We equip the workshops of technical colleges and road depots, which now buy their cut sheet outside. A framework tender is planned for an open flatbed fiber laser cutting machine, to stand in rooms that already have laser guarding.

1. 150 machines a year, at 45,000 euros each at most, with laser source but without chiller and extraction fan.
2. It cuts anywhere on a 3000 x 1500 mm sheet with a 1.5 kW beam.
3. The sheet support carries 700 kg and lies 600 to 800 mm above the floor.
4. Travel at 100 m/min and acceleration of 1 g along and across the sheet; position within 0.1 mm over any metre.
5. The head carriage takes 8 kg and lifts the nozzle at least 100 mm above the support.
6. If control fails at full speed, the moving parts stop without damage.
7. Floor space 5.0 x 3.2 m with the controls in any position, not counting open doors or scrap being removed. Mass 4000 kg at most.
8. Our fans draw 3000 m3/h through a 300 mm hose at one short end. Air at the cut must go down at 0.5 m/s or more.
9. Room for 120 litres of scrap at 2 kg a litre. One person empties it from a long side, pulling 250 N at most, with the sheet support in place.
10. Keyboard 750 to 950 mm above the floor. The controls turn toward the operator and bear 300 N of leaning at any edge.
11. Cutting dust stays off guides and drives. Those we replace must be on sale from two makers.
12. Connections: 400 V three-phase with neutral, 32 A, IEC 60309; oxygen G1/4, nitrogen G3/8; chiller alarm on M12, 4 pins; two room-door contacts on M12, 8 pins, as the remote interlock of IEC 60825-1.

## Design

**What the brief loads**

The cases that size the machine are a 700 kg sheet set down on one edge, a gantry driven at 1 g, the same gantry running into its end stops at 1.67 m/s, and a person leaning on the controls. I estimate the moving mass at 222 kg along the bed, of which 52 kg also moves across it, with a 3.5 kg head. A full 8 kg on the slide adds 4.5 kg to both.

**A 3 m sheet on a 5 m floor**

1. *The sheet lies still and a gantry moves over it.* A moving table needs 3.0 m of sheet plus 3.0 m of travel, which is over 5.0 m before any covers. An exchange table adds a second bed more than 3 m long. The room is guarded, so one open table is enough, and it is also the cheapest layout.

2. *The bed is welded from S235 hollow section.* Each side has a 250 x 200 tube on a 150 x 300 tube, all 10 thick, tied by 100 x 100 cross tubes. Cast iron sides with 20 mm walls would weigh about 830 kg more, would bring the machine close to the mass limit or past it, and would need a 4 m pattern. The price aim decides for tube.

3. *The rail seats are milled after welding.* Bars 25 thick are welded on, the frame is stress-relieved, and the seats are milled to 20 from one zero. Rail and rack are pushed against the two sides of a rib. Ten 24 mm stays prop each upper tube under its seat. Each seat is four bars, to suit the mill's travel.

**Carrying the sheet, clearing the scrap**

4. *80 slats, 3 thick at 41 pitch, stand in four slotted combs.* Their tips are at 690. If half the sheet lands on one slat, the load is 3500 N / 1500 mm = 2.3 N/mm. Over 500 mm between combs that gives at most 26 MPa in the 75 mm below the teeth. An inner comb, 70 deep under its slots, sees 1.3 kN over 656 mm: 64 MPa.

5. *Five bays share the extraction.* Spread over the whole table, 3000 m3/h gives only 0.15 m/s. A flap on an air cylinder opens only the bay under the head: 0.83 m3/s / (0.656 x 1.64 m) = 0.77 m/s.

6. *Each bay has a hopper over a bin on four rollers.* The bins draw out to the left between the feet. One holds 376 x 956 x 88 mm = 31.6 litres, and five hold 158.

**Moving at 100 m/min**

7. *Rack and pinion drive both long sides.* A 32 mm ball screw 3.5 m long whirls at about 500 rpm (21.9 x 28 x 10^7 / 3500^2), but with a 40 mm lead it would have to turn at 2500. A single rack at one side would put 2180 N x 0.95 m = 2.1 kN m of yaw on the gantry.

8. *One drive serves three places:* a 1.5 kW servo, a 5:1 reducer and a 30-tooth pinion of 200 mm a turn. That is 40 mm a motor turn, so 100 m/min needs 2500 rpm of the 3000 available.

| Axis | Needed at 1 g | Rated | Peak |
|---|---|---|---|
| Along, two drives | 222 x 9.81 = 2180 N | 2136 N | 6420 N |
| Across, one drive | 52 x 9.81 = 510 N | 1068 N | 3210 N |

Rated force falls by a fifth at 100 m/min. Acceleration is short and draws on the peak, which also spins up the rotors. The reducer then sees 21.5 x 5 = 108 N m, against its 130. A smaller motor would do across the bed, but one type of servo and reducer keeps purchase and spares simple; only the pinions' necks and screws differ in length.

9. *Size 30 rails carry the gantry, with blocks 327 apart.* At 1 g a block bears on average about 0.5 kN of weight and 0.9 kN of tilt, against a rating of 38.7 kN. Across the beam there are size 20 rails, one on top and one in front.

10. *The beam is an aluminium extrusion of its own.* A welded steel box with 6 mm walls would weigh about 65 kg against 54, and would still need bars welded on for rails and rack. The extrusion brings those seats with it, and only the seats of rails, rack and stops are milled. Counting just 6 mm of its top and bottom skins, 52 kg at mid-span bends it 510 x 1720^3 / (48 x 69,000 x 12.3 x 10^6) = 0.06 mm.

11. *Hydraulic absorbers end the travel.* The gantry brings 222 x 1.667^2 / 2 = 308 J plus 6420 N x 0.04 m = 257 J of push, and two absorbers take 780 J. The saddle brings 72 J plus 3210 N x 0.025 m = 80 J to an absorber of 220 J. The rotors add to both.

12. *Bellows cover the guides and racks along and across the bed.* The lifting unit's guides lie inside the head's housing, which is open below. Closed, the rear pair needs 68 x 3.5 + 4 = 242 mm. It gets 258 with the absorbers bottomed, because its folds run 85 into the tail and lie under a step in the gantry's bases. The X bellows have 35 folds 29 deep. Closed, they need 35 x 3.5 + 12 = 134.5 mm, and at the right they get 135 with the absorber bottomed; 50 folds would need 187, more than the 170 at the end of normal travel. Drawn out, a fold opens to 49.6 of the 50 it can. The stops on the beam leave 5 mm inside the folds, and the heads of the front and top fixing screws stand 4 clear outside them.

**Lifting the head**

13. *A 16 x 10 ball screw moves the slide over 120 mm on two size 15 rails.* The 0.4 kW servo gives 718 N. A slide with 8 kg on it, about 11.5 kg in all, needs 226 N to rise at 1 g. The screw would run down by itself, so the motor has a brake.

**Leads, hoses and the room's guard**

14. *Three cable chains of R200 or more* carry motor and encoder leads, fiber, water, gas and oil. The fiber needs R200 where it moves, and has a compartment of its own.

15. *The two door contacts lie in series with the two emergency-stop channels.* The machine can't start with the door open. The beam is enabled only while the chiller's contact is closed.

**Controls at the operator's side**

16. *The desk stands on a post and an arm that turns 60 degrees* in plain bushes, held by a brass-tipped screw. With 300 N at the far corner the pivot sees about 250 N m, which is 47 MPa in its hollow journal.

**Making 150 a year**

- Frame: sawn tube and bar, laser-cut plate, MAG welding.
- Covers: 2 mm DC01, laser-cut, bent or rolled, powder-coated. No special dies are needed.
- Gantry, saddle and slide plates: milled aluminium, anodised.
- Feet: sand-cast iron, 900 a year.
- Bought: guides, racks, reducers, servos, ball screw, absorbers, bellows, chains, cutting head, source, electrical units and panel PC.

**Assembly**

1. Weld, relieve, mill and paint the frame; level it on six feet and put in the slats.
2. Fit rails, racks, blocks, absorbers and rear bellows.
3. Fit bases, drives, front bellows, beam and the chain behind it; set each mesh with its draw screw.
4. Fit the beam's rails and rack, the saddle with its drive, Z unit, head and housing.
5. Fit deck, cabinet, skins, tail, source and bins.
6. Fit trays, the other two chains, end covers, the beam's bellows and console.

For service, a Y drive lifts out under its hood lid, the source slides out through the tail, and slats lift out by hand.

**Check against the brief**

| Need | Verdict |
|---|---|
| Price | Not costed; the parts list has to be priced. Tube frame, single table, one type of rack drive and sheet work without special dies serve it |
| Sheet area | Met: the axes travel 3010 x 1510, with slats under all of it |
| Beam | Met: 1.5 kW source |
| Load, height | Met: 700 kg; tips at 690 |
| 100 m/min, 1 g | Met by calculation on estimated masses; to be tested |
| 0.1 mm a metre | To be tested. It rests on grade 6 racks and motor encoders, without scales. As drawn, each mesh has 0.2 mm of backlash that they don't see; its setting has to be worked out with the reducer's play |
| Head | Met: 8 kg; nozzle 118 above the tips |
| Runaway | Along and across the bed to be tested; before the rotors and the saddle's uneven load, the energy is within the absorbers' rating, and both have to be worked in. Missed in lifting: a head driven down strikes the sheet before its rubber buffer. The head, together with the end of its cable chain so that the fiber isn't kinked, needs a sprung breakaway mount that gives way until the slide is on its buffer; stroke and release force have to be worked out, and its mass counts toward the 8 kg. Driven up, the slide's rubber buffer, 10 mm high, can give only 3 mm before the ball nut strikes the bearing block. It needs a taller one, sized for the moving energy and up to 2150 N of push; the 18 mm of lift beyond the brief leave room for it |
| Floor space | Met: 4.8 x 2.8 m through the console's swing |
| Mass | Met: estimated 3000 kg; a plain sum of the pieces gives about 3360 |
| Air at the cut | To be tested: 0.77 m/s before leaks |
| Scrap | Volume met: 158 litres. Pull to be tested: about 40 N for 81 kg on a smooth floor |
| Controls | Height met: desk at 820. Leaning load to be tested |
| Dust | To be tested along and across the bed. Not shown in lifting: the housing needs a closure below, round the moving head |
| Two makers | Not settled. Guides and servos have standard sizes; the 600 mm racks, the pinions and the X bellows are still to be confirmed |
| Connections | Met: 32 A inlet with neutral to IEC 60309, G1/4, G3/8, M12 with 4 and 8 pins. The flaps also need air at 6 bar, which the brief doesn't list; the buyer has to be asked for it |

Weak spots that stay open:
- The right X bellows have only 0.5 mm to spare with the absorber bottomed. Their maker must confirm the closed length, or the right end wall must move out.
- Air leaks in through the 6 mm gap between hopper and bin, and between the bays above their walls. The loss has to be worked out; seals there would cut it.
- The gantry's end cover stops about 100 mm behind the console, and about 50 with the absorbers bottomed. That can crush an arm or a body, so the gap needs guarding that keeps people out from the side and the front, even where the console has swung away, within the 3.2 m of width. Its length and place have to be worked out, as the end of a short fence would trap people against the gantry too.
- Reducers of this size have an output bolt circle of 50 and the pinion has 40, so an adapter is needed. Across the bed there are only 8 mm for it between the pinion's teeth and the reducer; its thickness, and how far that drive must rise, have to be worked out.
- At its lowest the nozzle is 2 mm below the slat tips, so the height control must keep it off them.

The model that follows still has a rigidly bolted head, too low a buffer above the slide, a head housing open below, no guard behind the console and no adapters on the reducers. All five hold up its release.

design.py (build123d, millimetres) builds the pieces and their assembly, and ends with product, the parts list, where each made piece names the folder of its shop programs. Its other words: bodies: what moves as one, the first standing still; joins: how the copies of a body hold; joints: a tree, each at 0 in the pose drawn; stops: copies that meet at the end of a range; couples: gears, screws, belts and cables; cables: drawn only; order: each copy with the way it comes from, and how far; show: about six seconds of the product at work; slings: cloth or cord fast to two bodies; carries: the load of its use; yearly: how many are made in a year; spec: the ratings, loads, sizes and flows of such a product; drives: what moves each axis; tools: tool points with their payload; unit: two parts of one bought reducer or screw. Part 1 of 7:

FILE: design.py
"""Open fiber laser cutting machine, 3000 x 1500.

x runs along the bed to the rear, y across it (the console is on the right, at -y), z up.
The machine's Y axis runs along x and its X axis along y. A pair is a size from ... to ...
Pieces of the two sides are given for the left one.
"""
import math
from build123d import *

# ---------------------------------------------------------------- axes
GANTRY_X, SADDLE_Y = 1615, 440  # the beam's front and the saddle's middle, as the machine stands
Y_RANGE, X_RANGE, Z_RANGE, FOCUS_RANGE = (-1150, 1860), (-1195, 315), (-10, 110), (-10, 10)  # Y ends 100 behind the console: room for a hand
TRIP, TOUCH = 5, 10  # so far past the range of Y or X the limit switch trips, and the striker meets its shock absorber
ARM_SWING, DOOR_SWING, HATCH_SWING = 60, 109, 110

# ---------------------------------------------------------------- bed
LENGTH, TOP = 4100, 700
SHEET, SEAM = 2, 1  # covers are bent with an inside radius of one thickness
WALL, TUBE_R = 10, 20
UPPER_Y, UPPER_Z = (843, 1093), (420, 620)
LOWER_Y, LOWER_Z = (848, 998), (120, 420)
STAY_D, STAY_PLAY, STAY_PLUG, STAY_Y, STAYS = 24, 0.5, 3, 993, (10, 400)  # stays in the upper tubes, under the rails: count and pitch
CROSS, BAY, BAY_COUNT, VENT = 100, 656, 5, 9  # five bays put each bin between the feet
CROSS_X = (*[105 + i * BAY for i in range(BAY_COUNT + 1)], LENGTH - CROSS / 2)
END_T, END_Y, END_TOP, END_BORE = 20, 790, 697, 90
BAY_WALL_T, BAY_PORT, BAY_PORT_D = 6, (178, 385), 25  # air and lead to the flaps pass the port
DUCT_Y, DUCT_Z, DUCT_T, DUCT_WINDOW = 150, (220, 418), 3, (440, 130)
ROOF_Y, ROOF_EAVES, ROOF_SLOPE = 225, 415, 35  # sheds slag from duct and flaps
FLAP_LAP, FLAP_TONGUE, FLAP_STROKE = 20, 100, 60
CYLINDER, CYLINDER_PLATE, CYLINDER_HOLES, CYLINDER_VALVE = (93, 42, 98), 10, (36, 44), (30, 30, 40)  # guided air cylinder
PISTON, PISTON_ROD, GUIDE_ROD, GUIDE_ROD_X, FLAP_SCREW_X = (25, 12), 12, 16, 32, 16
SPIGOT_D, SPIGOT_LENGTH, SPIGOT_Z, DUCT_FLANGE = 300, 170, 320, 340  # fume outlet
HOPPER_MOUTH, HOPPER_Z, HOPPER_SLOPES, HOPPER_LIP = (340, 900), 106, (48, 33), 25  # ends and sides
BIN, BIN_Z, RUNNER_T, RUNNER_H, RUNNER_POST = (380, 960), (10, 100), 6, 40, 62
ROLLER, ROLLER_STUD, ROLLER_Y, BIN_HANDLE, BIN_HANDLE_D, BIN_PULL = (50, 18), (8, 10, 14), 515, (1045, 160), 20, 1600
SHELF_X, SHELF_Y, SHELF_T = (3390, 4216), (-700, -200), 6
FOOT_X, FOOT_Y = (100, 2050, 4000), 950
FOOT_BASE, FOOT_TOP, FOOT_H, FOOT_WALL = (200, 180), (130, 110), 82, 12
FOOT_SEAT, FOOT_SEAT_DEPTH, FOOT_ROOF, FOOT_PAD = 38, 4, 18, (120, 80, 15)
FOOT_PIN, FOOT_PIN_X = (10, 60), 40  # keeps the foot square while the bolt is turned
SLAT_COUNT, SLAT_PITCH, SLAT_FIRST, SLAT_T = 80, 41, 100, 3
SLAT_LENGTH, SLAT_Z, TOOTH_PITCH, TOOTH_DEPTH, TOOTH_TIP = 1640, (590, 690), 40, 25, 2
COMB_X, COMB_Y, COMB_TOP, COMB_T, COMB_PLAY = (60, 3378), (-750, -250, 250, 750), 640, 4, 0.6
GUARD_Y, GUARD_LIP, GUARD_FOOT, GUARD_SCREW_Y = 826, 849, 890, 879
LEDGE_Y = (846, 866)  # carries the inner edge of the Y bellows
DECK_X, DECK_SKIRT, DECK_POST = 3380, 522, 25
DECK_POSTS = [(x, y) for x in (3402, CROSS_X[-1]) for y in (-600, 0, 600)]

# ---------------------------------------------------------------- skins, caps and tray
SKIN_Y, SKIN_LIP, SKIRT_Y = UPPER_Y[1] + SHEET, 1051, LOWER_Y[1] + SHEET
KNEE_Z, WAIST_Z, TAB_Z, SKIRT_Z = 392, 336, 305, (105, 333)
PANEL_EDGE = [(2000, 437), (2080, 537), (3527, 537), (3688, 688)]  # where the rear panel meets the skins
TRIM_EDGE = [(3722, 687), (3532, 488), (2120, 488), (2048, 398), (1970, 398)]
SKIN_SCREW_Z, TAB_SCREW_Z, SKIRT_SCREW_Z, CAP_SCREW_Z = 552, 320, 150, (637, 432, 320)
CAP_X, CAP_Y, CAP_R = -123, 786, (80, 60)
TAIL_X, TAIL_R = 4220, 45
TRAY_Y, TRAY_Z, TRAY_X = (-1230, -1050), (245, 320), (395, 1840, 3545)
BRACKET_T, BRACKET_R, TRAY_BRACKET_W, TRAY_BRACKET_FOOT = 6, 8, 60, 145
TRAY_BRACKET_X = (2328, 450, 1150, TRAY_X[1], 2700, 3250)
ENTRY_X, ENTRY_Z, ENTRY_D, ENTRY_COVER = (2880, 3440), 279, 50, 180
CONSOLE_ENTRY, CONSOLE_ENTRY_D, REAR_ENTRY = (270, 175), 30, (3600, 304)
GROMMET_WALL, GROMMET_LIP, GROMMET_ROOM = 2, 3, 10

# ---------------------------------------------------------------- cabinet
CABINET_X, CABINET_Y, CABINET_Z, CABINET_R = (-140, 55), 785, (70, 728), (100, 70)
BACK_T, CABINET_PORT, CABINET_PORT_D = 4, (-65, ENTRY_Z), 80
OPENING_Y, OPENING_Z, DOOR_GAP, DOOR_DEPTH = 727, (206, 575), 2, 25
DOOR_PIVOT, DOOR_PIN, DOOR_WASHER, DOOR_LUG = (-128, 710), 6, 1.6, (24, 30, 8)
DOOR_POST_W, DOOR_POST_T, DOOR_POST_OVER = 50, 3, 16
LATCH_Y, LATCH_GRIP, LATCH_D, LATCH_REACH = 70, (14, 70, 12), 16, 55
FAN, FAN_T, FILTER_T, FAN_PITCH, FAN_AT, VENT_SLOT = 80, 25, 10, 71.5, (0, 560), (56, 6)
BOARD, BOARD_T, BOARD_HOLES, BOARD_AT, STANDOFF = (200, 100), 2, (190, 90), (410, 475), 10
TERMINAL_Y, SUPPLY_X, INPUTS, INPUT_PITCH, OUTPUT_X, HEADER_X = 44, -76, 10, 16.5, (-18, 4, 26, 48), 91  # on the board
SWITCH_AT, INLET_AT = (-70, 520), (-66, 230)  # main switch and mains inlet in the left cap
WATER_Y, AIR_Y, BULKHEAD_Z, BULKHEAD_D = (-520, -460), -200, 392, 16  # the head's water, and air for the flaps, in the tail
SIGNAL_Y = (-640, -580)  # in the same row, the sockets for the guard's interlock and the chiller's alarm
SIGNAL_FLANGE, SIGNAL_MOUTH, SIGNAL_REACH = (20, 4), (12, 8.4, 9), 15  # panel socket M12 to IEC 61076-2-101
SOURCE, SOURCE_Y, RACK_PANEL, RACK_SLOTS = (440, 133, 500), -450, (482, 3), (465, 57.15)  # rack 19 inch, 3 U
PUMP_AT, TAIL_PORT, TAIL_PORT_D = (-800, 270), (-750, 420), 30  # the oil is at the right of the tail
GAS_AT, GAS_SCREWS, GAS_PORTS, GAS_PORT_D = (650, 300), 100, (-20, 20), 20  # the oxygen at its left, 1.4 m away
EAR, EAR_T, TOOTHED_WASHER = 8, 3, (4.3, 8, 0.5)  # fixing ears of the electrical units
STUD, STUD_FLANGE, STUD_WASHER, RING_TERMINAL = (5, 12), (6.5, 1), (5.3, 10, 0.6), (5.3, 10, 1, 22)  # earth studs
CAP_STUD, FRAME_STUD, DOOR_STUD = (-70, 440), (830, 380), (660, 270)
UNITS = {  # width, height and depth
    "Servo drive": (170, 150, 85), "Z servo drive": (100, 150, 85), "Motion controller": (200, 130, 45),
    "Breaker": (72, 90, 70), "Mains filter": (120, 90, 55), "Contactor": (55, 90, 95), "Safety relay": (45, 90, 110),
    "Power supply": (215, 115, 30), "Fuse block": (140, 90, 65), "Earth bar": (140, 14, 12), "Neutral bar": (80, 14, 12),
    "Oil pump": (140, 170, 110), "Gas valve block": (130, 60, 55), "Sensor box": (90, 40, 22), "Oil distributor": (70, 16, 16),
}
DISTRIBUTOR_HOLES, OUTLETS, OUTLET = 42, (5, 14), (8, 6)  # count and pitch; diameter and height

# ---------------------------------------------------------------- guides and drives
GUIDES = {  # profile rails and their blocks
    30: dict(width=28, height=26, waist=20.5, pitch=80, screw=8, hole=9, head=14, sink=12,
             top=45, gap=6, block=(97.4, 60), steel=70, holes=(40, 40), deep=10),
    20: dict(width=20, height=17.5, waist=14.6, pitch=60, screw=5, hole=6, head=9.5, sink=8.5,
             top=30, gap=4.6, block=(77.5, 44), steel=50.5, holes=(36, 32), deep=6),
    15: dict(width=15, height=15, waist=11, pitch=60, screw=4, hole=4.5, head=7.5, sink=5.3,
             top=28, gap=4.3, block=(61.4, 34), steel=39.4, holes=(26, 26), deep=5),
}
MODULE, TEETH, PITCH, BACKLASH = 2, 30, 20 / 3, 0.1  # helical rack and pinion, 200 a turn
PITCH_R, HELIX = TEETH * PITCH / math.tau, math.acos(MODULE * math.pi / PITCH)
FLANK = math.atan(math.tan(math.radians(20)) / math.cos(HELIX))
RACK, RACK_PITCH_LINE, RACK_HOLE_Y, RACK_SINK = 24, 22, 8, 7
RACK_HOLES, DOWEL = {1000: (8, 125), 600: (5, 125)}, (6, 36)  # count and pitch, by length
RATIO, REDUCER_H, REDUCER_PILOT, REDUCER_FLANGE, REDUCER_PCD = 5, 90, 90, (118, 10), 109  # flange reducer, size 090
OUTPUT_D, OUTPUT_DROP, DRIVE_BORE = 63, 30, 102
OUTPUT_PCD, OUTPUT_RECESS = 40, 25  # ISO 9409-1 size 40; as sold, an adapter leads from the reducer's circle of 50 to it
SERVO = dict(flange=130, plate=12, pilot=(110, 5), pcd=145, screw=8, shaft=(22, 55), length=135, rotor=(70, 60))  # 1.5 kW
Z_SERVO = dict(flange=60, plate=8, pilot=(50, 3), pcd=70, screw=5, shaft=(14, 30), length=120, rotor=(32, 45))  # 0.4 kW
MOTOR_PLATE, MOTOR_SLOTS, MOTOR_SLOT = (170, 134, 12), (150, 100), 15
MESH_BLOCK, MESH_GAP, MESH_HOLES = (50, 20, 20), 10, 32
BUFFERS = {"Upper Z buffer": (15, 10, 4, 10), "Lower Z buffer": (15, 20, 4, 10)}  # rubber and stud
ABSORBERS = {"Y buffer": (40, 130, 390), "X buffer": (25, 108, 220)}  # hydraulic: stroke, body and joules
ABSORBER_D, ABSORBER_ROD, ABSORBER_CAP, ABSORBER_NUT, ABSORBER_OUT = 24, 8, (16, 8), (30, 8), 10
BLOCK_SWITCH, BLOCK_SWITCH_HOLES = (30, 14, 18), (2, 11)

# ---------------------------------------------------------------- Y axis
SEAT_Y, SEAT_BAR, SEAT_T = (956, 1046), 25, 20  # 5 are milled off on the welded frame
SEAT_ENDS = (240, 1210, 2170, 3050, 4020)  # each seat is four bars that the mill's travel covers, jointed between the holes
SEAT_TOP = UPPER_Z[1] + SEAT_T
Y_RAIL_X, Y_RAIL_Y, Y_BLOCK_X = (250, 4010), 1010, (25, 352)
Y_RACK_X, Y_RACK_Y, Y_RACKS, Y_PINION_X = (680, 3880), 974, (1000, 600, 600, 1000), 310
STOP, STOP_Y, STOP_H, BUFFER_Z = 40, 915, 45, 648
STRIKER, STRIKER_X, STRIKER_HOLES = (60, 40, 42), (-38, 401), (30, 20)  # x: the faces that strike; the rear striker lies crosswise
DOG, DOG_Y, DOG_SLOTS, DOG_SLOT = (70, 52, 8), 923, (34, 12), 19  # the slots set the trip point, and square the gantry
Y_SWITCHES, Y_SWITCH_Z = [(60, 0, 1), (60, 0, -1), (180, 1, -1)], (630, 720)  # x, end and side: home and front limit on both sides, rear limit on the right
DRIP, DRIP_D, OIL_PORT, Y_DISTRIBUTOR_AT = (214, 952), 4.5, 7, (450, 905)  # oil for the racks; a block's port lies so far from its end
Y_BELLOWS_Y, Y_BELLOWS_Z, FABRIC = (852, 1048), (667, 699), 1
FOLDS, GUIDE_FOLD = {"front": 70, "rear": 68, "X": 35}, 5  # every fifth fold has a guide plate
Y_FOLD_SHUT, Y_FOLD_SLACK = 3.5, 8  # a fold closes to the first, and opens to twice its depth less the second
BELLOWS_FRAME, BELLOWS_HOLES, BELLOWS_SCREW_Z, BELLOWS_TAB = 6, 140, (650, 707), 14
TAIL_POCKET, POCKET_PLAY, BELLOWS_APRON = 85, 2, 120  # the rear bellows reach so far into the tail, with this play
REAR_BELLOWS_TOP = TOP - SHEET - POCKET_PLAY

# ---------------------------------------------------------------- gantry; x counts from the beam's front
BASE_X, BASE_Y, BASE_T, BASE_REBATE = (-38, 478), (852, 1048), 30, 3
BASE_STEP = (STRIKER_X[1], REAR_BELLOWS_TOP + POCKET_PLAY + SHEET)  # behind this x the underside is cut up to this z for the rear bellows
BLOCK_TOP = SEAT_TOP + GUIDES[30]["top"]
BASE_Z = (BLOCK_TOP - BASE_REBATE, BLOCK_TOP + BASE_T)
BEAM_X, BEAM_Y, BEAM_Z = (0, 180), (-1050, 1083), (825, 985)
BEAM_FLANGE_X, BEAM_FLANGE_T, BEAM_PAD, SHOULDER = (-25, 205), 16, 2, (5, 3)
BEAM_CELLS = [[(8, 853), (27, 853), (152, 963), (152, 977), (116, 977), (110, 967), (18, 967), (18, 882), (8, 876)],
              [(30, 831), (152, 831), (152, 852), (174, 852), (174, 958), (156, 958), (30, 847)]]
BEAM_END_HOLES, BEAM_FOOT_X = [(16, 840), (165, 840), (12, 974), (166, 971)], (-13, 193)
CHEEK_Y, CHEEK_T, CHEEK_SCREW_X, CHEEK_WINDOW = (875, 955), 30, (20, 160), (90, 60, 14)
X_RAIL_LENGTH, X_RAIL_X, X_RAIL_Z, X_BLOCK_Y = 1800, 25, 900, 65
X_RACK_X, X_RACKS, RACK_PAD, STOP_PAD = 74, (1000, 600), (66, 106), (150, 170)
X_STOP, X_STOP_HOLES, X_BUFFER_Z = (STOP_PAD[1] - X_RACK_X, 50, 35), (76, 26), 1002
X_STOP_X = X_RACK_X + X_STOP[0] / 2
X_STRIKER, X_STRIKER_HOLES, X_DOG, X_DOG_HOLES, X_SWITCH_Y = (40, 50, 25), (20, 24), (16, 56, 10), 30, 100
X_BELLOWS_X, X_BELLOWS_Z, X_BELLOWS_R, X_BELLOWS_REAR = (-60, 215), (820, 1055), 35, 853
X_FOLD, X_FRAME, X_BELLOWS_FEET, X_BELLOWS_FOOT = 29, 16, (53, 176), 8
X_BELLOWS_HOLES, X_BELLOWS_EARS, BELLOWS_EAR = [(-68, 860), (-68, 1000), (20, 1063), (150, 1063)], [(-68, 860), (-68, 1000), (225, 1000)], 22  # the ears stand outside the folds, where a driver reaches them
HOOD_X, HOOD_Y, HOOD_Z, HOOD_STEP = (-45, 485), (850, 1048), (702, 957), (222, 820)
HOOD_LID_RIM, HOOD_LID_HOLES = 22, 200
WINDOW_X, CABLE_WINDOW, COVER_WINDOW_Z, HOOD_WINDOW_Z = 430, (72, 86, 10), 782, 820
TROUGH_X, TROUGH_Y, TROUGH_Z, TROUGH_TAIL = (392, 608), 845, (780, 830), (490, 960)  # its tail runs on behind the left hood
TROUGH_BRACKET_T, TROUGH_BRACKET_Y, TROUGH_BRACKET_SCREWS, TROUGH_SCREWS = 12, 620, (159, 173), (410, 480)
TROUGH_BRACKET = [(145, 825), (145, 800), (195, 800, 10), (245, 760, 10), (608, 760), (608, 780), (260, 780, 10), (205, 825)]
COVER = [(490, 756), (490, 926), (369, 926), (238, 1066), (-80, 1066, 50), (-80, 722)]  # end covers
COVER_TAIL, COVER_HEEL = [(207, 722), (207, 627), (368, 627)], (458, 722)
COVER_Y, COVER_RIM, COVER_PLAY, COVER_LOCK, COVER_POST, RIM_SCREW_Z = (-1230, 1140), 15, 0.5, (434, 839), 20, (765, 985)
CHAIN_TAB, CHAIN_TAB_T, CHAIN_HOLES, CHAIN_SIDE = 35, 4, 30, 6
Y_CHAIN = dict(radius=200, height=68, width=90, pitch=70, dividers=(-28,))  # in each chain the fiber has a compartment of its own
Y_CHAIN_Y, Y_CHAIN_END, Y_CHAIN_FIXED = -1165, 340, 2310
Y_CHAIN_LOOP = GANTRY_X + Y_CHAIN_END + (Y_RANGE[0] - TOUCH - ABSORBERS["Y buffer"][0]) / 2
Y_CHAIN_BRACKET_W, Y_CHAIN_BRACKET_SCREWS = 40, (-1003, -1036)
X_CHAIN = dict(radius=200, height=35, width=90, pitch=47, dividers=(-7, 7))  # behind the Z housing
X_CHAIN_X, X_CHAIN_END, X_CHAIN_FIXED, X_CHAIN_LOOP, X_CHAIN_BRACKET_Y = 550, 150, 150, 770, -20
CHAIN_BRACKET_T, TIE_SLOT, DIVIDER_T = 5, (3, 6), 2

# ---------------------------------------------------------------- saddle; y counts from its middle
TOP_PLATE_X, TOP_PLATE_Y, TOP_PLATE_Z = (-30, 216), 123, (1015, 1035)
SADDLE_X, SADDLE_HALF, SADDLE_Z = (-45, -30), 115, (825, 1145)
RIB_X, RIB_W, Z_RAIL_Y, Z_RAIL_Z, Z_BLOCK_Z = -65, 21, 65, (825, 1125), (870, 970)
SLIDE_X, SLIDE_Y, SLIDE_Z = (-105, -93), 85, (835, 1025)
SCREW_X, SCREW_D, LEAD, THREAD_Z = -69, 16, 10, (868, 1068)
NUT_D, NUT_Z, NUT_FLANGE, NUT_PCD, NUT_ANGLES = 28, (890, 947), (48, 40, 10), 38, (45, 90, 135, 225, 270, 315)
NUT_PORT, NUT_PASSAGE, NUT_PORT_ANGLE, NUT_FITTING = (6, 6), 2, 247.5, 12  # oil port M6 in the flange's rim to DIN 69051-5, and the length of the line's fitting
NUT_BLOCK_X, NUT_BLOCK_Y, NUT_BLOCK_Z, NUT_BLOCK_CORNER, Z_BUFFER_Y = (-93, -48), 45, (900, 940), 8, 35
HOUSING_BLOCK_X, HOUSING_BLOCK_Y, BLOCK_SCREW_Y = (-91, -45), 44, 30
FIXED_BEARING, FLOATING_BEARING, BEARING_LIP = (12, 28, 8), (10, 26, 8), 23
FIXED_Z, FLOATING_Z, CAP_T, CAP_HOLES, CAP_NIP = (1062, 1084), (848, 868), 6, 32, 0.2
JOURNAL, DRIVE_END, SPACER, COUPLING, COUPLING_SCREW = (12, 36), (10, 15), 7, (30, 35), (-10.5, 4, 5.5)
Z_PLATE_X, Z_PLATE_Y, Z_PLATE_T = (-102, -30), 50, 12
FLAG_Z, FLAG_END, FLAG_FACE, Z_SWITCH_Y, Z_HOME = (910, 960), -65, 10, 92, 80
Z_TRIP = 2  # so far past the range the flag's edge reaches the middle of a limit switch
X_DRIP, FRONT_BLOCK_OIL_X = (96, -100), -22  # oil holes
Z_SWITCH_Z = (FLAG_Z[0] + Z_RANGE[0] - Z_TRIP, FLAG_Z[1] + Z_HOME, FLAG_Z[1] + Z_RANGE[1] + Z_TRIP)  # lower limit, home and upper limit
NOZZLE_X, NOZZLE_Z, HEAD_FLANGE, HEAD_FLANGE_T = -155, 698, (150, 130), 6  # at its lowest the nozzle is 2 under the slats' tips
HEAD_STACK = (15, 27, 89, 125, 284, 360, 395, 424)  # tops of nozzle, ceramic, cone, window, lens body, collimator, socket, fiber plug
HEAD_BODY, CELL_Z, CELL = (88, 90), 200, (44, 36)

# ---------------------------------------------------------------- Z housing
HOUSING_Y, HOUSING_X, HOUSING_Z, HOUSING_CHAMFER = 125, (-275, 498), (800, 1316), 30
HOUSING_NECK, HOUSING_CHIN, LID_RIM = (218, 1077), 1167, 16
HATCH_X, HATCH_TOP, HATCH_GAP, HATCH_RETURN = -176, 1211, 1, 17
FASCIA_T, FASCIA_Y, WINDOW_Z, WINDOW_W = 5, 93, (850, 1202), 26
HINGE_Z, HINGE, HINGE_T, KNUCKLE = (1075, 900), (28, 28), 4, 10
CATCH, CATCH_Z = (40, 14, 16), (880, 1130)
PULL, PULL_HOLES, PULL_T, PULL_AT = (16, 96, 32), 120, 4, (-205, 1005)  # on the hatch's free side
HOUSING_PORT, HOUSING_PORT_AT = (112, 32, 6), (40, 1196)
Z_CHAIN = dict(radius=212, height=45, width=60, pitch=48, dividers=(-7, 7))
Z_CHAIN_X, Z_CHAIN_Z, Z_CHAIN_ENDS = 54, 1307, (1175, 1250)

# ---------------------------------------------------------------- console; the desk's x counts from the post
PIVOT_X, PIVOT_Y, PIVOT_Z, PIVOT_D, PIVOT_NECK = 115, -1085, (167, 237), 120, 80
WALL_PLATE, WALL_PLATE_Z, WALL_PLATE_T = 200, (110, 250), 15
BUSH, BUSH_FLANGE, JOURNAL_PLAY, JOURNAL_BORE, JOURNAL_FLANGE = (40, 44, 30), (52, 2), 0.05, 25, (90, 14)
CIRCLIP, PIN_D, PIN_R, PIN_LENGTH, GROOVE = (37.5, 1.75, 1.85), 12, 36, 24, (13, 9)
ELBOW, ELBOW_WALL, ELBOW_R, ARM, ARM_WALL, ARM_Z, POST_Y = 70, 6, 8, 60, 3, 320, -1340
ELBOW_LEG = ARM_Z - PIVOT_Z[1] - BUSH_FLANGE[1] - JOURNAL_FLANGE[1]
SET_SCREW_BRASS_D, SET_SCREW_BRASS_L, SET_SCREW_BRASS_PITCH, SET_SCREW_BRASS_KEY = 8, 20, 1.25, 4
SET_SCREW_BRASS_SOCKET, SET_SCREW_BRASS_TIP, SET_SCREW_BRASS_OUT, SET_SCREW_BRASS_IN = 5, 3.8, 1.9, 1.7
POST_PLATE, POST_PLATE_T, POST_HOLES, POST_BORE = 100, 8, 78, 40
DESK_Y, DESK_X, DESK_Z, COVE_R, HEEL_R, CROWN_R = 260, -252, (800, 820), 50, 60, 45
SCREEN_FOOT, LEAN, SCREEN_H, SCREEN_DEPTH, BEZEL_T = (65, 860), 15, 485, 56, 3
DISPLAY, DISPLAY_UP, BEZEL_POSTS, BEZEL_POST_D = (435, 362), 263, (245, 20, 425), 12
BUTTON_UP, BUTTON_PITCH, BUTTON_HOLE, SOCKET_UP, SOCKET_BACK, SOCKET_D = 50, 162, 22.3, (101, 156), 29, 16
KEYBOARD, KEYBOARD_X, KEY_PITCH = (160, 460, 12, 22), -125, 19
KEYBOARD_LEAD, KEYBOARD_HOLE = (KEYBOARD_X + KEYBOARD[0] / 2 + 25, 0), 30

# ---------------------------------------------------------------- ISO metric screws
THREAD = {3: 0.5, 4: 0.7, 5: 0.8, 6: 1, 8: 1.25, 10: 1.5, 20: 2.5, 24: 1.5}  # M24 is the fine thread of the shock absorbers
TAP_DRILL = {3: 2.5, 4: 3.3, 5: 4.2, 6: 5, 8: 6.8, 10: 8.5, 20: 17.5, 24: 22.5}
CLEARANCE = {3: 3.4, 4: 4.5, 5: 5.5, 6: 6.6, 8: 9, 10: 11, 20: 22}
COUNTERBORE = {4: 7.5, 5: 9.5, 6: 10.5, 8: 14, 10: 17}
CAP, BUTTON = "ISO4762", "ISO7380"
HEADS = {CAP: {3: (5.5, 3, 2.5), 4: (7, 4, 3), 5: (8.5, 5, 4), 6: (10, 6, 5), 8: (13, 8, 6), 10: (16, 10, 8)},
         BUTTON: {3: (5.7, 1.65, 2), 4: (7.6, 2.2, 2.5), 5: (9.5, 2.75, 3), 6: (10.5, 3.3, 4), 8: (14, 4.4, 5)}}  # diameter, height, key
WASHERS = {8: (8.4, 16, 1.6), 10: (10.5, 20, 2)}  # ISO 7089
CLINCH_SHANK, CLINCH_BODY = {4: (5.4, 0.9), 6: (8.7, 0.9)}, {4: (7.9, 2), 6: (11, 4)}  # self-clinching nuts
LEAD_IN = 0.5

LEFT, RIGHT = 1, -1
SIDES = (RIGHT, LEFT)
UP, DOWN, FRONT, REAR, TO_LEFT, TO_RIGHT = (0, 0, 1), (0, 0, -1), (-1, 0, 0), (1, 0, 0), (0, 1, 0), (0, -1, 0)
ON = (Align.CENTER, Align.CENTER, Align.MIN)
UNDER = (Align.CENTER, Align.CENTER, Align.MAX)


# ================================================================ helpers
def mid(pair):
    return (pair[0] + pair[1]) / 2


def span(pair):
    return abs(pair[1] - pair[0])


def about(middle, size):
    return (middle - size / 2, middle + size / 2)


def both(half):
    return (-half, half)


def row(count, pitch):
    return [(i - (count - 1) / 2) * pitch for i in range(count)]


def grid(along, across):
    return [(x, y) for x in about(0, along) for y in about(0, across)]


def ring(diameter, angles):
    return [(diameter / 2 * math.cos(math.radians(a)), diameter / 2 * math.sin(math.radians(a))) for a in angles]


def facing(point, way, x_dir=None):
    """A place whose z points the given way."""
    return Location(Plane(origin=point, z_dir=way, x_dir=x_dir or (UP if way[0] else REAR)))


def block(x, y, z, mode=Mode.ADD):
    with Locations((mid(x), mid(y), mid(z))):
        Box(span(x), span(y), span(z), mode=mode)


def disc(d, z, mode=Mode.ADD):
    with Locations((0, 0, mid(z))):
        Cylinder(d / 2, span(z), mode=mode)


def prism(face, axis, ends, mode=Mode.ADD):
    """Extrudes a face drawn in (y, z), (x, z) or (x, y) along the third axis."""
    plane = {"x": Plane.YZ.offset(min(ends)), "y": Plane.XZ.offset(-max(ends)), "z": Plane.XY.offset(min(ends))}[axis]
    extrude(plane * face, amount=span(ends), dir=plane.z_dir, mode=mode)


def turned(corners, mode=Mode.ADD):
    """Revolves a half section of (radius, z) about z."""
    revolve(Plane.XZ * outline(corners), Axis.Z, mode=mode)


def outline(corners):
    """A face through corners (u, v) or (u, v, radius)."""
    with BuildSketch() as sketch:
        Polygon(*[corner[:2] for corner in corners], align=None)
        for u, v, *radius in corners:
            if radius and radius[0]:
                fillet(sketch.vertices().sort_by_distance((u, v, 0))[0], radius[0])
    return sketch.sketch


def window(u, v, radius):
    return outline([(u[0], v[0], radius), (u[1], v[0], radius), (u[1], v[1], radius), (u[0], v[1], radius)])


def circle(centre, d):
    with BuildSketch() as sketch:
        with Locations(centre):
            Circle(d / 2)
    return sketch.sketch


def hexagon(flats):
    with BuildSketch() as sketch:
        RegularPolygon(flats / 2, 6, major_radius=False)
    return sketch.sketch


def bent(path, t=SHEET, r=None):
    """The right-hand face of a sheet along a path, with the radius of each bend."""
    r, corners = r or t, [path[0]]
    for a, b, c in zip(path, path[1:], path[2:]):
        to_left = (b[0] - a[0]) * (c[1] - b[1]) > (b[1] - a[1]) * (c[0] - b[0])
        corners.append(b if len(b) == 3 else (*b, r + t if to_left else r))
    return corners + [path[-1]]


def beside(path, distance):
    """The parallel path to the left."""
    ways = [Vector(b[0] - a[0], b[1] - a[1]).normalized() for a, b in zip(path, path[1:])]
    corners = []
    for (u, v, *radius), before, after in zip(path, ways[:1] + ways, ways + ways[-1:]):
        step = (before + after) * (distance / (1 + before.dot(after)))
        radius = [r - math.copysign(distance, before.cross(after).Z) for r in radius]
        corners.append((u - step.Y, v + step.X, *radius))
    return corners


def folded(path, t=SHEET, r=None):
    """The section of a bent sheet that lies to the left of a path."""
    face = bent(path, t, r)
    return outline(face + beside(face, t)[::-1])


def pan(corners, depth):
    """A floor on z = 0 with a flange bent up at each edge; the corners go anticlockwise."""
    knee = 2 * SHEET
    floor = beside(corners[-1:] + corners + corners[:1], knee)[1:-1]
    prism(outline(floor), "z", (0, SHEET))
    for a, b in zip(floor, floor[1:] + floor[:1]):
        edge = Vector(a) - Vector(b)
        plane = Plane(origin=b, x_dir=(-edge.Y, edge.X, 0), z_dir=edge)
        extrude(plane * folded([(-SHEET, 0), (knee, 0), (knee, depth)]), amount=edge.length, dir=plane.z_dir)


def box_tube(width, height, wall, radius, ends):
    """A hollow section along x."""
    prism(window(about(0, width), about(0, height), radius), "x", ends)
    prism(window(about(0, width - 2 * wall), about(0, height - 2 * wall), radius - wall), "x", ends, Mode.SUBTRACT)


def bore(d, z, lead_in=(LEAD_IN, LEAD_IN)):
    """A bore along z with a lead-in at its lower and upper end."""
    (low, high), (below, above), r = z, lead_in, d / 2
    turned([(0, low), *([(r + below, low)] if below else []), (r, low + below),
            (r, high - above), *([(r + above, high)] if above else []), (0, high)], Mode.SUBTRACT)


def blind_thread(d, engaged):
    """A tapped hole down from z = 0, for a screw that reaches so far, with the tap's run-out."""
    depth = math.ceil(engaged + 1.5 * THREAD[d])
    Cylinder(d / 2, depth, align=UNDER, mode=Mode.SUBTRACT)
    Cylinder(TAP_DRILL[d] / 2, depth + math.ceil(2 * THREAD[d]), align=UNDER, mode=Mode.SUBTRACT)


def screw_spots(piece, screw):
    """Where the screws of one name lie, in the coordinates of a piece."""
    home = PLACES[piece][0][1].inverse()
    return Locations(*[home * spot for _, spot in PLACES[screw]])


def tap(piece, *screws):
    """Tapped holes through a wall."""
    for screw in screws:
        _, d, length = SCREWS[screw]
        with screw_spots(piece, screw):
            Cylinder(d / 2, length + WALL, align=UNDER, mode=Mode.SUBTRACT)


def tap_blind(piece, *screws):
    for screw in screws:
        with screw_spots(piece, screw):
            blind_thread(*SCREWS[screw][1:])


def clear(piece, *screws):
    """Clearance holes."""
    for screw in screws:
        _, d, length = SCREWS[screw]
        with screw_spots(piece, screw):
            Cylinder(CLEARANCE[d] / 2, length, align=UNDER, mode=Mode.SUBTRACT)


def clinch(piece, *screws):
    """Holes for the self-clinching nuts of these screws."""
    for screw in screws:
        _, d, length = SCREWS[screw]
        with screw_spots(piece, screw):
            Cylinder(CLINCH_SHANK[d][0] / 2, length, align=UNDER, mode=Mode.SUBTRACT)


def ream(piece, dowel):
    """Blind holes that end in the drill's point, 2 deeper than the racks' dowels reach."""
    r = DOWEL[0] / 2
    with screw_spots(piece, dowel), Locations((0, 0, -2)):
        Cylinder(r, DOWEL[1], align=ON, mode=Mode.SUBTRACT)
        Cone(0, r, r / math.tan(math.radians(118 / 2)), align=UNDER, mode=Mode.SUBTRACT)


def sink(piece, *screws):
    """Counterbored clearance holes."""
    clear(piece, *screws)
    for screw in screws:
        with screw_spots(piece, screw):
            Cylinder(COUNTERBORE[SCREWS[screw][1]] / 2, 2 * WALL, align=ON, mode=Mode.SUBTRACT)


def mirrored(left):
    with BuildPart() as right:
        add(mirror(left, Plane.XZ, mode=Mode.PRIVATE))
    return right.part


# ================================================================ layout: the body and place of every copy
PLACES, SCREWS, CLINCH_NUTS = {}, {}, {}
HERE = Location()
GANTRY, SADDLE = Pos(GANTRY_X, 0, 0), Pos(GANTRY_X, SADDLE_Y, 0)
DESK = Pos(PIVOT_X, POST_Y, 0)


def place(name, body, *spots):
    PLACES.setdefault(name, []).extend((body, spot) for spot in spots)


def screws(name, size, body, frame, way, points):
    """Screws whose heads bear at the points and look the given way."""
    SCREWS[name] = size
    place(name, body, *[frame * facing(point, way) for point in points])


def clinched(name, length, body, frame, way, points, grip, kind=BUTTON, d=4):
    """Screws in sheet, each with a self-clinching nut behind the grip."""
    screws(f"{name} screw", (kind, d, length), body, frame, way, points)
    place(f"{name} nut", body, *[frame * facing(point, way) * facing((0, 0, -grip), DOWN) for point in points])
    CLINCH_NUTS[f"{name} nut"] = d


def earth_stud(body, spot):
    """A welded stud with the ring terminal of an earth lead, which points along the spot's x."""
    stack = {"Earth stud": STUD_FLANGE[1], "Ring terminal": RING_TERMINAL[2], "Stud washer": STUD_WASHER[2], "Stud nut": 0}
    for name, height in stack.items():
        place(name, body, spot)
        spot = spot * Pos(0, 0, height)


def outward(side):
    return (0, side, 0)


def half_turn(side, x=0, y=0, z=0):
    """A place on the left, or turned about on the right."""
    return Location((x, side * y, z), (0, 0, 90 - 90 * side))


def named(side, name):
    return ("Left " if side == LEFT else "Right ") + name


def unit_holes(name):
    width, height, _ = UNITS[name]
    return [(x, y) for x in (about(0, width - 4 * EAR) if width > 100 else [0]) for y in both(height / 2 + EAR)]


def unit(name, body, spot, screw, length=8, washer=0):
    place(name, body, spot)
    screws(screw, (CAP, 4, length), body, spot, UP, [(x, y, EAR_T + washer) for x, y in unit_holes(name)])


def distributor(body, spot):
    place("Oil distributor", body, spot)
    screws("Distributor screw", (CAP, 4, 25), body, spot, UP, [(x, 0, UNITS["Oil distributor"][2]) for x in about(0, DISTRIBUTOR_HOLES)])


def absorber(name, body, tip, way, grip):
    """A shock absorber with its cap at the tip, and a lock nut behind its stop; it returns the middle of the stop."""
    nose = tip * Pos(Vector(way) * -(ABSORBERS[name][0] + ABSORBER_CAP[1]))
    spot = facing(nose.position, way, TO_LEFT if way[0] else REAR)
    place(name, body, spot)
    place("Buffer nut", body, spot * Pos(0, 0, -ABSORBER_OUT - grip - ABSORBER_NUT[1]))
    return (spot * Pos(0, 0, -ABSORBER_OUT - grip / 2)).position


def rail_holes(size, length):
    return row(length // GUIDES[size]["pitch"], GUIDES[size]["pitch"])


def guide(axis, size, length, spot, bodies, blocks, rail_screw, block_screw, grip):
    """A rail with its blocks and the screws of both."""
    g = GUIDES[size]
    place(f"{axis} rail", bodies[0], spot)
    screws(f"{axis} rail screw", (CAP, g["screw"], rail_screw), bodies[0], spot, UP,
           [(x, 0, g["height"] - g["sink"]) for x in rail_holes(size, length)])
    for along in blocks:
        place(f"{axis} block", bodies[1], spot * Pos(along, 0, 0))
        screws(f"{axis} block screw", (CAP, g["screw"], block_screw), bodies[1], spot, UP,
               [(along + x, y, g["top"] + grip) for x, y in grid(*g["holes"])])


def rack_holes(length):
    return [(length / 2 + x, RACK_HOLE_Y) for x in row(*RACK_HOLES[length])]


def rack_dowel(length):
    return (rack_holes(length)[1][0] + RACK_HOLES[length][1] / 2, RACK_HOLE_Y)


def servo_drive(name, axis, start, lengths, along, height, bodies, plugs):
    """A run of racks, and the servo, reducer and pinion that work on it."""
    for i, length in enumerate(lengths):
        spot = start * Pos(sum(lengths[:i]), 0, 0)
        place(f"Rack {length}", bodies[0], spot)
        screws(f"{axis} rack screw", (CAP, 6, 30), bodies[0], spot, UP, [(x, y, RACK - RACK_SINK) for x, y in rack_holes(length)])
        place(f"{axis} rack dowel", bodies[0], spot * Pos(*rack_dowel(length), RACK - DOWEL[1]))
    seat = start * Pos(along, RACK_PITCH_LINE + PITCH_R, height + MOTOR_PLATE[2])
    body, mesh_y = bodies[1], -MOTOR_PLATE[1] / 2 - MESH_GAP - MESH_BLOCK[1] / 2
    place("Motor plate", body, seat)
    place("Reducer", body, seat)
    place("Mesh block", body, seat * Pos(0, mesh_y, -MOTOR_PLATE[2]))
    place("Servo motor", body, seat * Location((0, 0, REDUCER_H), (0, 0, plugs)))
    place("Motor plate washer", body, *[seat * Pos(x, y, 0) for x, y in grid(*MOTOR_SLOTS)])
    screws("Motor plate screw", (CAP, 8, 25), body, seat, UP, [(x, y, WASHERS[8][2]) for x, y in grid(*MOTOR_SLOTS)])
    screws("Reducer screw", (CAP, 5, 16), body, seat, DOWN, [(x, y, -6.5) for x, y in REDUCER_HOLES])
    screws("Servo screw", (CAP, 8, 25), body, seat, UP, [(x, y, REDUCER_H + SERVO["plate"]) for x, y in servo_holes(SERVO)])
    screws("Mesh block screw", (CAP, 6, 30), body, seat, UP, [(x, mesh_y, MESH_BLOCK[2] - MOTOR_PLATE[2]) for x in about(0, MESH_HOLES)])
    screws("Mesh screw", (CAP, 6, 40), body, seat, TO_RIGHT, [(0, mesh_y - MESH_BLOCK[1] / 2, -MOTOR_PLATE[2] / 2)])
    place("Servo rotor", f"{name} rotor", seat * Pos(0, 0, REDUCER_H))
    place("Reducer input", f"{name} rotor", seat)
    in_mesh = seat * Rot(0, 0, math.degrees((PITCH / 2 - along) % PITCH / PITCH_R))
    place("Reducer output", f"{name} pinion", in_mesh)
    place(f"{axis} pinion", f"{name} pinion", in_mesh * Pos(0, 0, -OUTPUT_DROP))
    screws(f"{axis} pinion screw", (CAP, 6, PINION_GRIP[axis] + 10), f"{name} pinion", in_mesh, DOWN,
           [(x, y, -OUTPUT_DROP - PINION_GRIP[axis]) for x, y in OUTPUT_HOLES])
    return seat


def servo_holes(servo):
    return ring(servo["pcd"], range(45, 360, 90))


def block_switch(name, spot):
    place(name, "saddle", spot)
    screws(name + " screw", (CAP, 3, 25), "saddle", spot, UP, [(x, 0, BLOCK_SWITCH[2]) for x in BLOCK_SWITCH_HOLES])


def chain_tab(chain, run, level, inside=False):
    """The middle of an end tab's seating face; level is -1 on a chain's first run and 1 on its second."""
    return (run + CHAIN_TAB / 2, level * (chain["radius"] + chain["height"] / 2 * (-1 if inside else 1)))


def chain_screws(name, length, body, spot, chain, run, level, inside=False):
    (x, z), way = chain_tab(chain, run, level, inside), level if inside else -level
    screws(name, (BUTTON, 5, length), body, spot, (0, 0, way), [(x, y, z + way * CHAIN_TAB_T) for y in about(0, CHAIN_HOLES)])


def on_screen(up, back):
    """The desk's x and z of a point so far up the screen and behind its face."""
    lean = math.radians(LEAN)
    return (SCREEN_FOOT[0] + up * math.sin(lean) + back * math.cos(lean), SCREEN_FOOT[1] + up * math.cos(lean) - back * math.sin(lean))


REDUCER_HOLES, OUTPUT_HOLES = ring(REDUCER_PCD, [22.5 + 45 * i for i in range(8)]), ring(OUTPUT_PCD, range(0, 360, 60))
PINION_GRIP = {"Y": 40, "X": 25}
PINION_LENGTH = {"Y": BASE_Z[1] - SEAT_TOP + MOTOR_PLATE[2] - OUTPUT_DROP - 1, "X": TOP_PLATE_Z[1] - BEAM_Z[1] + MOTOR_PLATE[2] - OUTPUT_DROP - 1}
BAYS = [x + BAY / 2 for x in CROSS_X[:BAY_COUNT]]
STAY_X = [LENGTH / 2 + x for x in row(*STAYS)]
SLAT_X = [SLAT_FIRST + i * SLAT_PITCH for i in range(SLAT_COUNT)]
END_X = (-END_T / 2, LENGTH + END_T / 2)
BELLOWS_SEAT = SEAT_TOP + GUIDES[30]["height"]  # rail and ledge
DRIVE_SEATS = {}

# Bed frame
place("Front upper cross tube", "bed", Location((CROSS_X[0], 0, UPPER_Z[0] + CROSS / 2), (0, 0, 90)))
place("Front lower cross tube", "bed", Location((CROSS_X[0], 0, LOWER_Z[0] + CROSS / 2), (0, 0, 90)))
place("Upper cross tube", "bed", *[Location((x, 0, UPPER_Z[0] + CROSS / 2), (0, 0, 90)) for x in CROSS_X[1:]])
place("Lower cross tube", "bed", *[Location((x, 0, LOWER_Z[0] + CROSS / 2), (0, 0, 90)) for x in CROSS_X[1:]])
place("Duct cap", "bed", Pos(CROSS_X[0], 0, 0))
place("Duct flange", "bed", Pos(LENGTH, 0, SPIGOT_Z))
place("Fume spigot", "bed", Pos(LENGTH + DUCT_T, 0, SPIGOT_Z))
place("Source shelf", "bed", Pos(0, 0, DUCT_Z[0]))
place("Comb", "bed", *[Pos(0, y, 0) for y in COMB_Y])
place("Slat", "bed", *[Pos(x, 0, SLAT_Z[0]) for x in SLAT_X])
place("Deck post", "bed", *[Pos(x, y, UPPER_Z[0] + CROSS) for x, y in DECK_POSTS])
for n, x in enumerate(BAYS, 1):
    for name in ("Duct half", "Plain duct half", "Duct roof"):
        place(name, "bed", Pos(x, 0, 0))
    spot = facing((x, DUCT_Y, DUCT_Z[0] - CYLINDER[1] / 2), TO_LEFT)
    place("Flap cylinder", "bed", spot)
    place("Flap piston", f"flap {n}", spot)
    place("Flap", f"flap {n}", Pos(x, 0, 0))
    screws("Flap screw", (CAP, 5, 12), f"flap {n}", spot, UP, [(dx, 0, DUCT_T) for dx in both(FLAP_SCREW_X)])
    clinched("Cylinder", 50, "bed", spot, TO_LEFT, [(dx, CYLINDER[1] / 2, dz - CYLINDER_PLATE - 2 - CYLINDER[2] / 2) for dx, dz in grid(*CYLINDER_HOLES)],
             CYLINDER[1] + DUCT_T, CAP)
    place("Bay grommet", "bed", facing((x + (BAY + BAY_WALL_T) / 2, -BAY_PORT[0], BAY_PORT[1]), REAR))
    place("Scrap bin", f"bin {n}", Pos(x, 0, BIN_Z[0]))
    place("Bin runner", f"bin {n}", *[Pos(x + dx, 0, 0) for dx in both((BIN[0] + RUNNER_T) / 2)])
    place("Bin handle", f"bin {n}", Pos(x, *BIN_HANDLE))
    for i, (dx, y) in enumerate(grid(BIN[0], 2 * ROLLER_Y), 1):
        spot = facing((x + dx, y, ROLLER[0] / 2), FRONT if dx > 0 else REAR)
        place("Roller stud", f"bin {n}", spot)
        place("Roller", f"bin {n} roller {i}", spot)
for side in (LEFT, RIGHT):
    place(named(side, "upper tube"), "bed", Pos(0, side * mid(UPPER_Y), mid(UPPER_Z)))
    place(named(side, "lower tube"), "bed", Pos(0, side * mid(LOWER_Y), mid(LOWER_Z)))
    for n, x in enumerate(zip(SEAT_ENDS, SEAT_ENDS[1:]), 1):
        place(named(side, f"rail seat {n}"), "bed", Pos(mid(x), side * mid(SEAT_Y), UPPER_Z[1]))
    place("Tube stiffener", "bed", *[Pos(x + STAY_PLAY / 2, side * STAY_Y, mid(UPPER_Z)) for x in STAY_X])  # tacked to one side of its holes
    place("End plate", "bed", half_turn(side, END_X[0]))
    place("Rear end plate", "bed", half_turn(side, END_X[1]))
    place("Bay wall", "bed", *[half_turn(side, x) for x in CROSS_X[:-1]])
    place("Rear duct half", "bed", half_turn(side, mid((CROSS_X[-2], LENGTH))))
    place("Hopper plate", "bed", *[half_turn(side, x) for x in BAYS])
    place("Hopper end", "bed", *[half_turn(side, x) for x in BAYS])
    for x in FOOT_X:
        place("Foot pad", "bed", Pos(x, side * FOOT_Y, LOWER_Z[0]))
        place("Foot", "bed", Pos(x, side * FOOT_Y, 0))
        place("Foot pin", "bed", Pos(x + FOOT_PIN_X, side * FOOT_Y, FOOT_H - FOOT_ROOF))
        place("Levelling bolt", "bed", facing((x, side * FOOT_Y, FOOT_H - FOOT_SEAT_DEPTH + 12.5), DOWN))
        place("Levelling nut", "bed", facing((x, side * FOOT_Y, LOWER_Z[0] - FOOT_PAD[2]), DOWN))
    for striker, end, way in zip(STRIKER_X, Y_RANGE, (REAR, FRONT)):
        stop = absorber("Y buffer", "bed", Pos(GANTRY_X + striker + end - way[0] * TOUCH, side * STOP_Y, BUFFER_Z), way, STOP)
        place("Y stop", "bed", Pos(stop.X, stop.Y, UPPER_Z[1]))
    for x in (LENGTH / 4, LENGTH * 3 / 4):
        place("Rail guard", "bed", half_turn(side, x))
        place("Bellows ledge", "bed", half_turn(side, x))
        screws("Guard screw", (BUTTON, 5, 12), "bed", HERE, UP, [(x + dx, side * GUARD_SCREW_Y, UPPER_Z[1] + 2 * SHEET) for dx in row(3, 900)])

for x, end, side in Y_SWITCHES:  # each switch meets one dog only, and stays over it to the end of the absorber's stroke
    spot = half_turn(side, GANTRY_X + x + Y_RANGE[end] + math.copysign(TRIP + DOG[0] / 2, Y_RANGE[end]), DOG_Y, UPPER_Z[1])
    place("Y dog", "bed", spot)
    screws("Y dog screw", (BUTTON, 8, 16), "bed", spot, UP, [(dx, DOG_SLOTS[1], DOG[2]) for dx in about(0, DOG_SLOTS[0])])

# Skins
for side in (LEFT, RIGHT):
    for name in ("front skirt", "rear skirt", "front skin", "rear skin", "rear panel", "cap band", "cap side", "tail side"):
        place(named(side, name), "bed", HERE)
    place("Trim", "bed", Pos(0, side * (SKIN_Y + SHEET / 2), 0))
    screws("Skin screw", (BUTTON, 5, 10), "bed", HERE, outward(side),
           [(x, side * SKIN_Y, SKIN_SCREW_Z) for x in (290, 1150, 2063, 2110, 3380)] + [(x, side * SKIN_Y, 460) for x in (2160, 4060)])
    screws("Tab screw", (BUTTON, 5, 12), "bed", HERE, outward(side),
           [(x, side * (SKIRT_Y + SHEET), TAB_SCREW_Z) for x in (25, 1030, 1945, 2030, 2080, 3000, 4045)])
    screws("Skirt screw", (BUTTON, 5, 10), "bed", HERE, outward(side), [(x, side * SKIRT_Y, SKIRT_SCREW_Z) for x in (350, 2030, 2080, 4045)])
    screws("Cap screw", (BUTTON, 5, 10), "bed", HERE, outward(side),
           [(x, side * (SKIN_Y if z > KNEE_Z else SKIRT_Y), z) for x in END_X for z in CAP_SCREW_Z])
for name in ("Tail band", "Deck", "Front tray", "Rear tray"):
    place(name, "bed", HERE)
screws("Deck screw", (BUTTON, 6, 12), "bed", HERE, UP, [(x, y, TOP) for x, y in DECK_POSTS])
for x in TRAY_BRACKET_X:
    place("Tray bracket", "bed", Pos(x, 0, 0))
    screws("Tray bracket screw", (CAP, 8, 20), "bed", HERE, TO_RIGHT, [(x, -SKIRT_Y - BRACKET_T, TRAY_BRACKET_FOOT + dz) for dz in (20, 60)])
    screws("Tray screw", (BUTTON, 6, 10), "bed", HERE, UP, [(x + dx, TRAY_Y[1] - 35, TRAY_Z[0] + SHEET) for dx in both(15)])
for x in ENTRY_X:
    place("Entry cover", "bed", Pos(x, 0, 0))
    screws("Entry cover screw", (BUTTON, 5, 16), "bed", HERE, TO_RIGHT, [(x + dx, -SKIRT_Y - 2 * SHEET, TAB_SCREW_Z) for dx in both(70)])
BULKHEADS = [(y, BULKHEAD_Z) for y in (*WATER_Y, AIR_Y, *SIGNAL_Y)]
for name, (y, z) in zip(("Bulkhead fitting", "Bulkhead fitting", "Air inlet", "Guard socket", "Chiller socket"), BULKHEADS):
    place(name, "bed", facing((TAIL_X, y, z), REAR))
    place("Bulkhead nut", "bed", facing((TAIL_X - SHEET, y, z), FRONT))
place("Tail grommet", "bed", facing((TAIL_X, *TAIL_PORT), REAR))
place("Duct grommet", "bed", *[facing((x, -LOWER_Y[1], ENTRY_Z), TO_RIGHT) for x in ENTRY_X],
      *[facing((x, -LOWER_Y[0], z), TO_LEFT) for x, z in ((ENTRY_X[1], ENTRY_Z), REAR_ENTRY)])
place("Console grommet", "bed", facing((CONSOLE_ENTRY[0], -LOWER_Y[1], CONSOLE_ENTRY[1]), TO_RIGHT))
place("Tray grommet", "bed", *[facing((x, TRAY_Y[1], ENTRY_Z), TO_LEFT) for x in ENTRY_X])

# Cabinet and electrics
BACK_X = CABINET_X[1] - BACK_T
DOOR_Z = (OPENING_Z[0] + DOOR_GAP, OPENING_Z[1] - DOOR_GAP)
DOOR_Y = (DOOR_GAP / 2, OPENING_Y - DOOR_GAP)
for name in ("Cabinet shell", "Cabinet back", "Door post"):
    place(name, "bed", HERE)
place("Cabinet side", "bed", *[Pos(0, side * (CABINET_Y - SHEET / 2), 0) for side in SIDES])
place("Cabinet grommet", "bed", *[facing((CABINET_PORT[0], side * CABINET_Y, CABINET_PORT[1]), outward(side)) for side in SIDES])
screws("Cabinet screw", (CAP, 8, 16), "bed", HERE, FRONT,
       [(BACK_X, y, UPPER_Z[0] + CROSS / 2) for y in (-715, -320, 290, 715)] + [(BACK_X, y, 190) for y in both(400)])
for side in SIDES:
    door, latch = named(side, "door").lower(), named(side, "latch").lower()
    x, y = DOOR_PIVOT[0], side * DOOR_PIVOT[1]
    place("Cabinet door", door, facing((CABINET_X[0], side * mid(DOOR_Y), mid(DOOR_Z)), REAR, outward(side)))
    for z, way in ((DOOR_Z[0] - DOOR_WASHER, UP), (OPENING_Z[1], DOWN)):
        place("Door lug", "bed", facing((x, y, z), way))
        place("Door pin", "bed", facing((x, y, z), way))
    place("Door washer", "bed", Pos(x, y, DOOR_Z[0] - DOOR_WASHER))
    spot = facing((CABINET_X[0], side * LATCH_Y, mid(DOOR_Z)), FRONT, outward(-side))
    place("Latch barrel", door, spot)
    place("Latch nut", door, spot * facing((0, 0, -SHEET), DOWN))
    place("Latch grip", latch, spot)
    place("Latch tongue", latch, spot * Pos(0, 0, -DOOR_DEPTH - DOOR_POST_T))
    screws("Latch screw", (BUTTON, 4, 10), latch, spot, DOWN, [(0, 0, -DOOR_DEPTH - DOOR_POST_T - 3)])
    earth_stud(door, facing((CABINET_X[0] + SHEET, side * DOOR_STUD[0], DOOR_STUD[1]), REAR, DOWN))
earth_stud("bed", facing((CAP_STUD[0], SKIN_Y - SHEET, CAP_STUD[1]), TO_RIGHT, DOWN))
earth_stud("bed", facing((-END_T, *FRAME_STUD), FRONT, DOWN))
UNIT_AT = [("Servo drive", -620, 475), ("Servo drive", -420, 475), ("Servo drive", -220, 475), ("Z servo drive", -80, 475),
           ("Motion controller", 160, 475), ("Breaker", 660, 290), ("Mains filter", 545, 290), ("Contactor", 440, 290), ("Contactor", 372, 290),
           ("Safety relay", 300, 290), ("Power supply", 140, 290), ("Fuse block", -110, 290), ("Neutral bar", -450, 260),
           ("Earth bar", -280, 260)]  # y and z on the cabinet's back
for name, y, z in UNIT_AT[:-1]:
    unit(name, "bed", facing((BACK_X, y, z), FRONT, TO_RIGHT), "Unit screw")
EARTH_SEAT = facing((BACK_X, *UNIT_AT[-1][1:]), FRONT, TO_RIGHT)
unit("Earth bar", "bed", EARTH_SEAT, "Earth screw", washer=TOOTHED_WASHER[2])
place("Toothed washer", "bed", *[EARTH_SEAT * Pos(x, y, EAR_T) for x, y in unit_holes("Earth bar")])
BOARD_SEAT = facing((CABINET_X[1], *BOARD_AT), FRONT, TO_RIGHT)
BOARD_POSTS = [*grid(*BOARD_HOLES), (0, 0)]  # one at each corner and one in the middle
place("Standoff", "bed", *[BOARD_SEAT * Pos(x, y, 0) for x, y in BOARD_POSTS])
place("Terminal board", "bed", BOARD_SEAT * Pos(0, 0, STANDOFF))
screws("Board screw", (BUTTON, 3, 6), "bed", BOARD_SEAT, UP, [(x, y, STANDOFF + BOARD_T) for x, y in BOARD_POSTS])
FAN_SEAT = Pos(*FAN_AT, CABINET_Z[0] + SHEET)
place("Fan filter", "bed", FAN_SEAT)
place("Fan", "bed", FAN_SEAT * Pos(0, 0, FILTER_T))
clinched("Fan", 40, "bed", FAN_SEAT, UP, [(x, y, FILTER_T + FAN_T) for x, y in grid(FAN_PITCH, FAN_PITCH)], FILTER_T + FAN_T + SHEET, CAP)
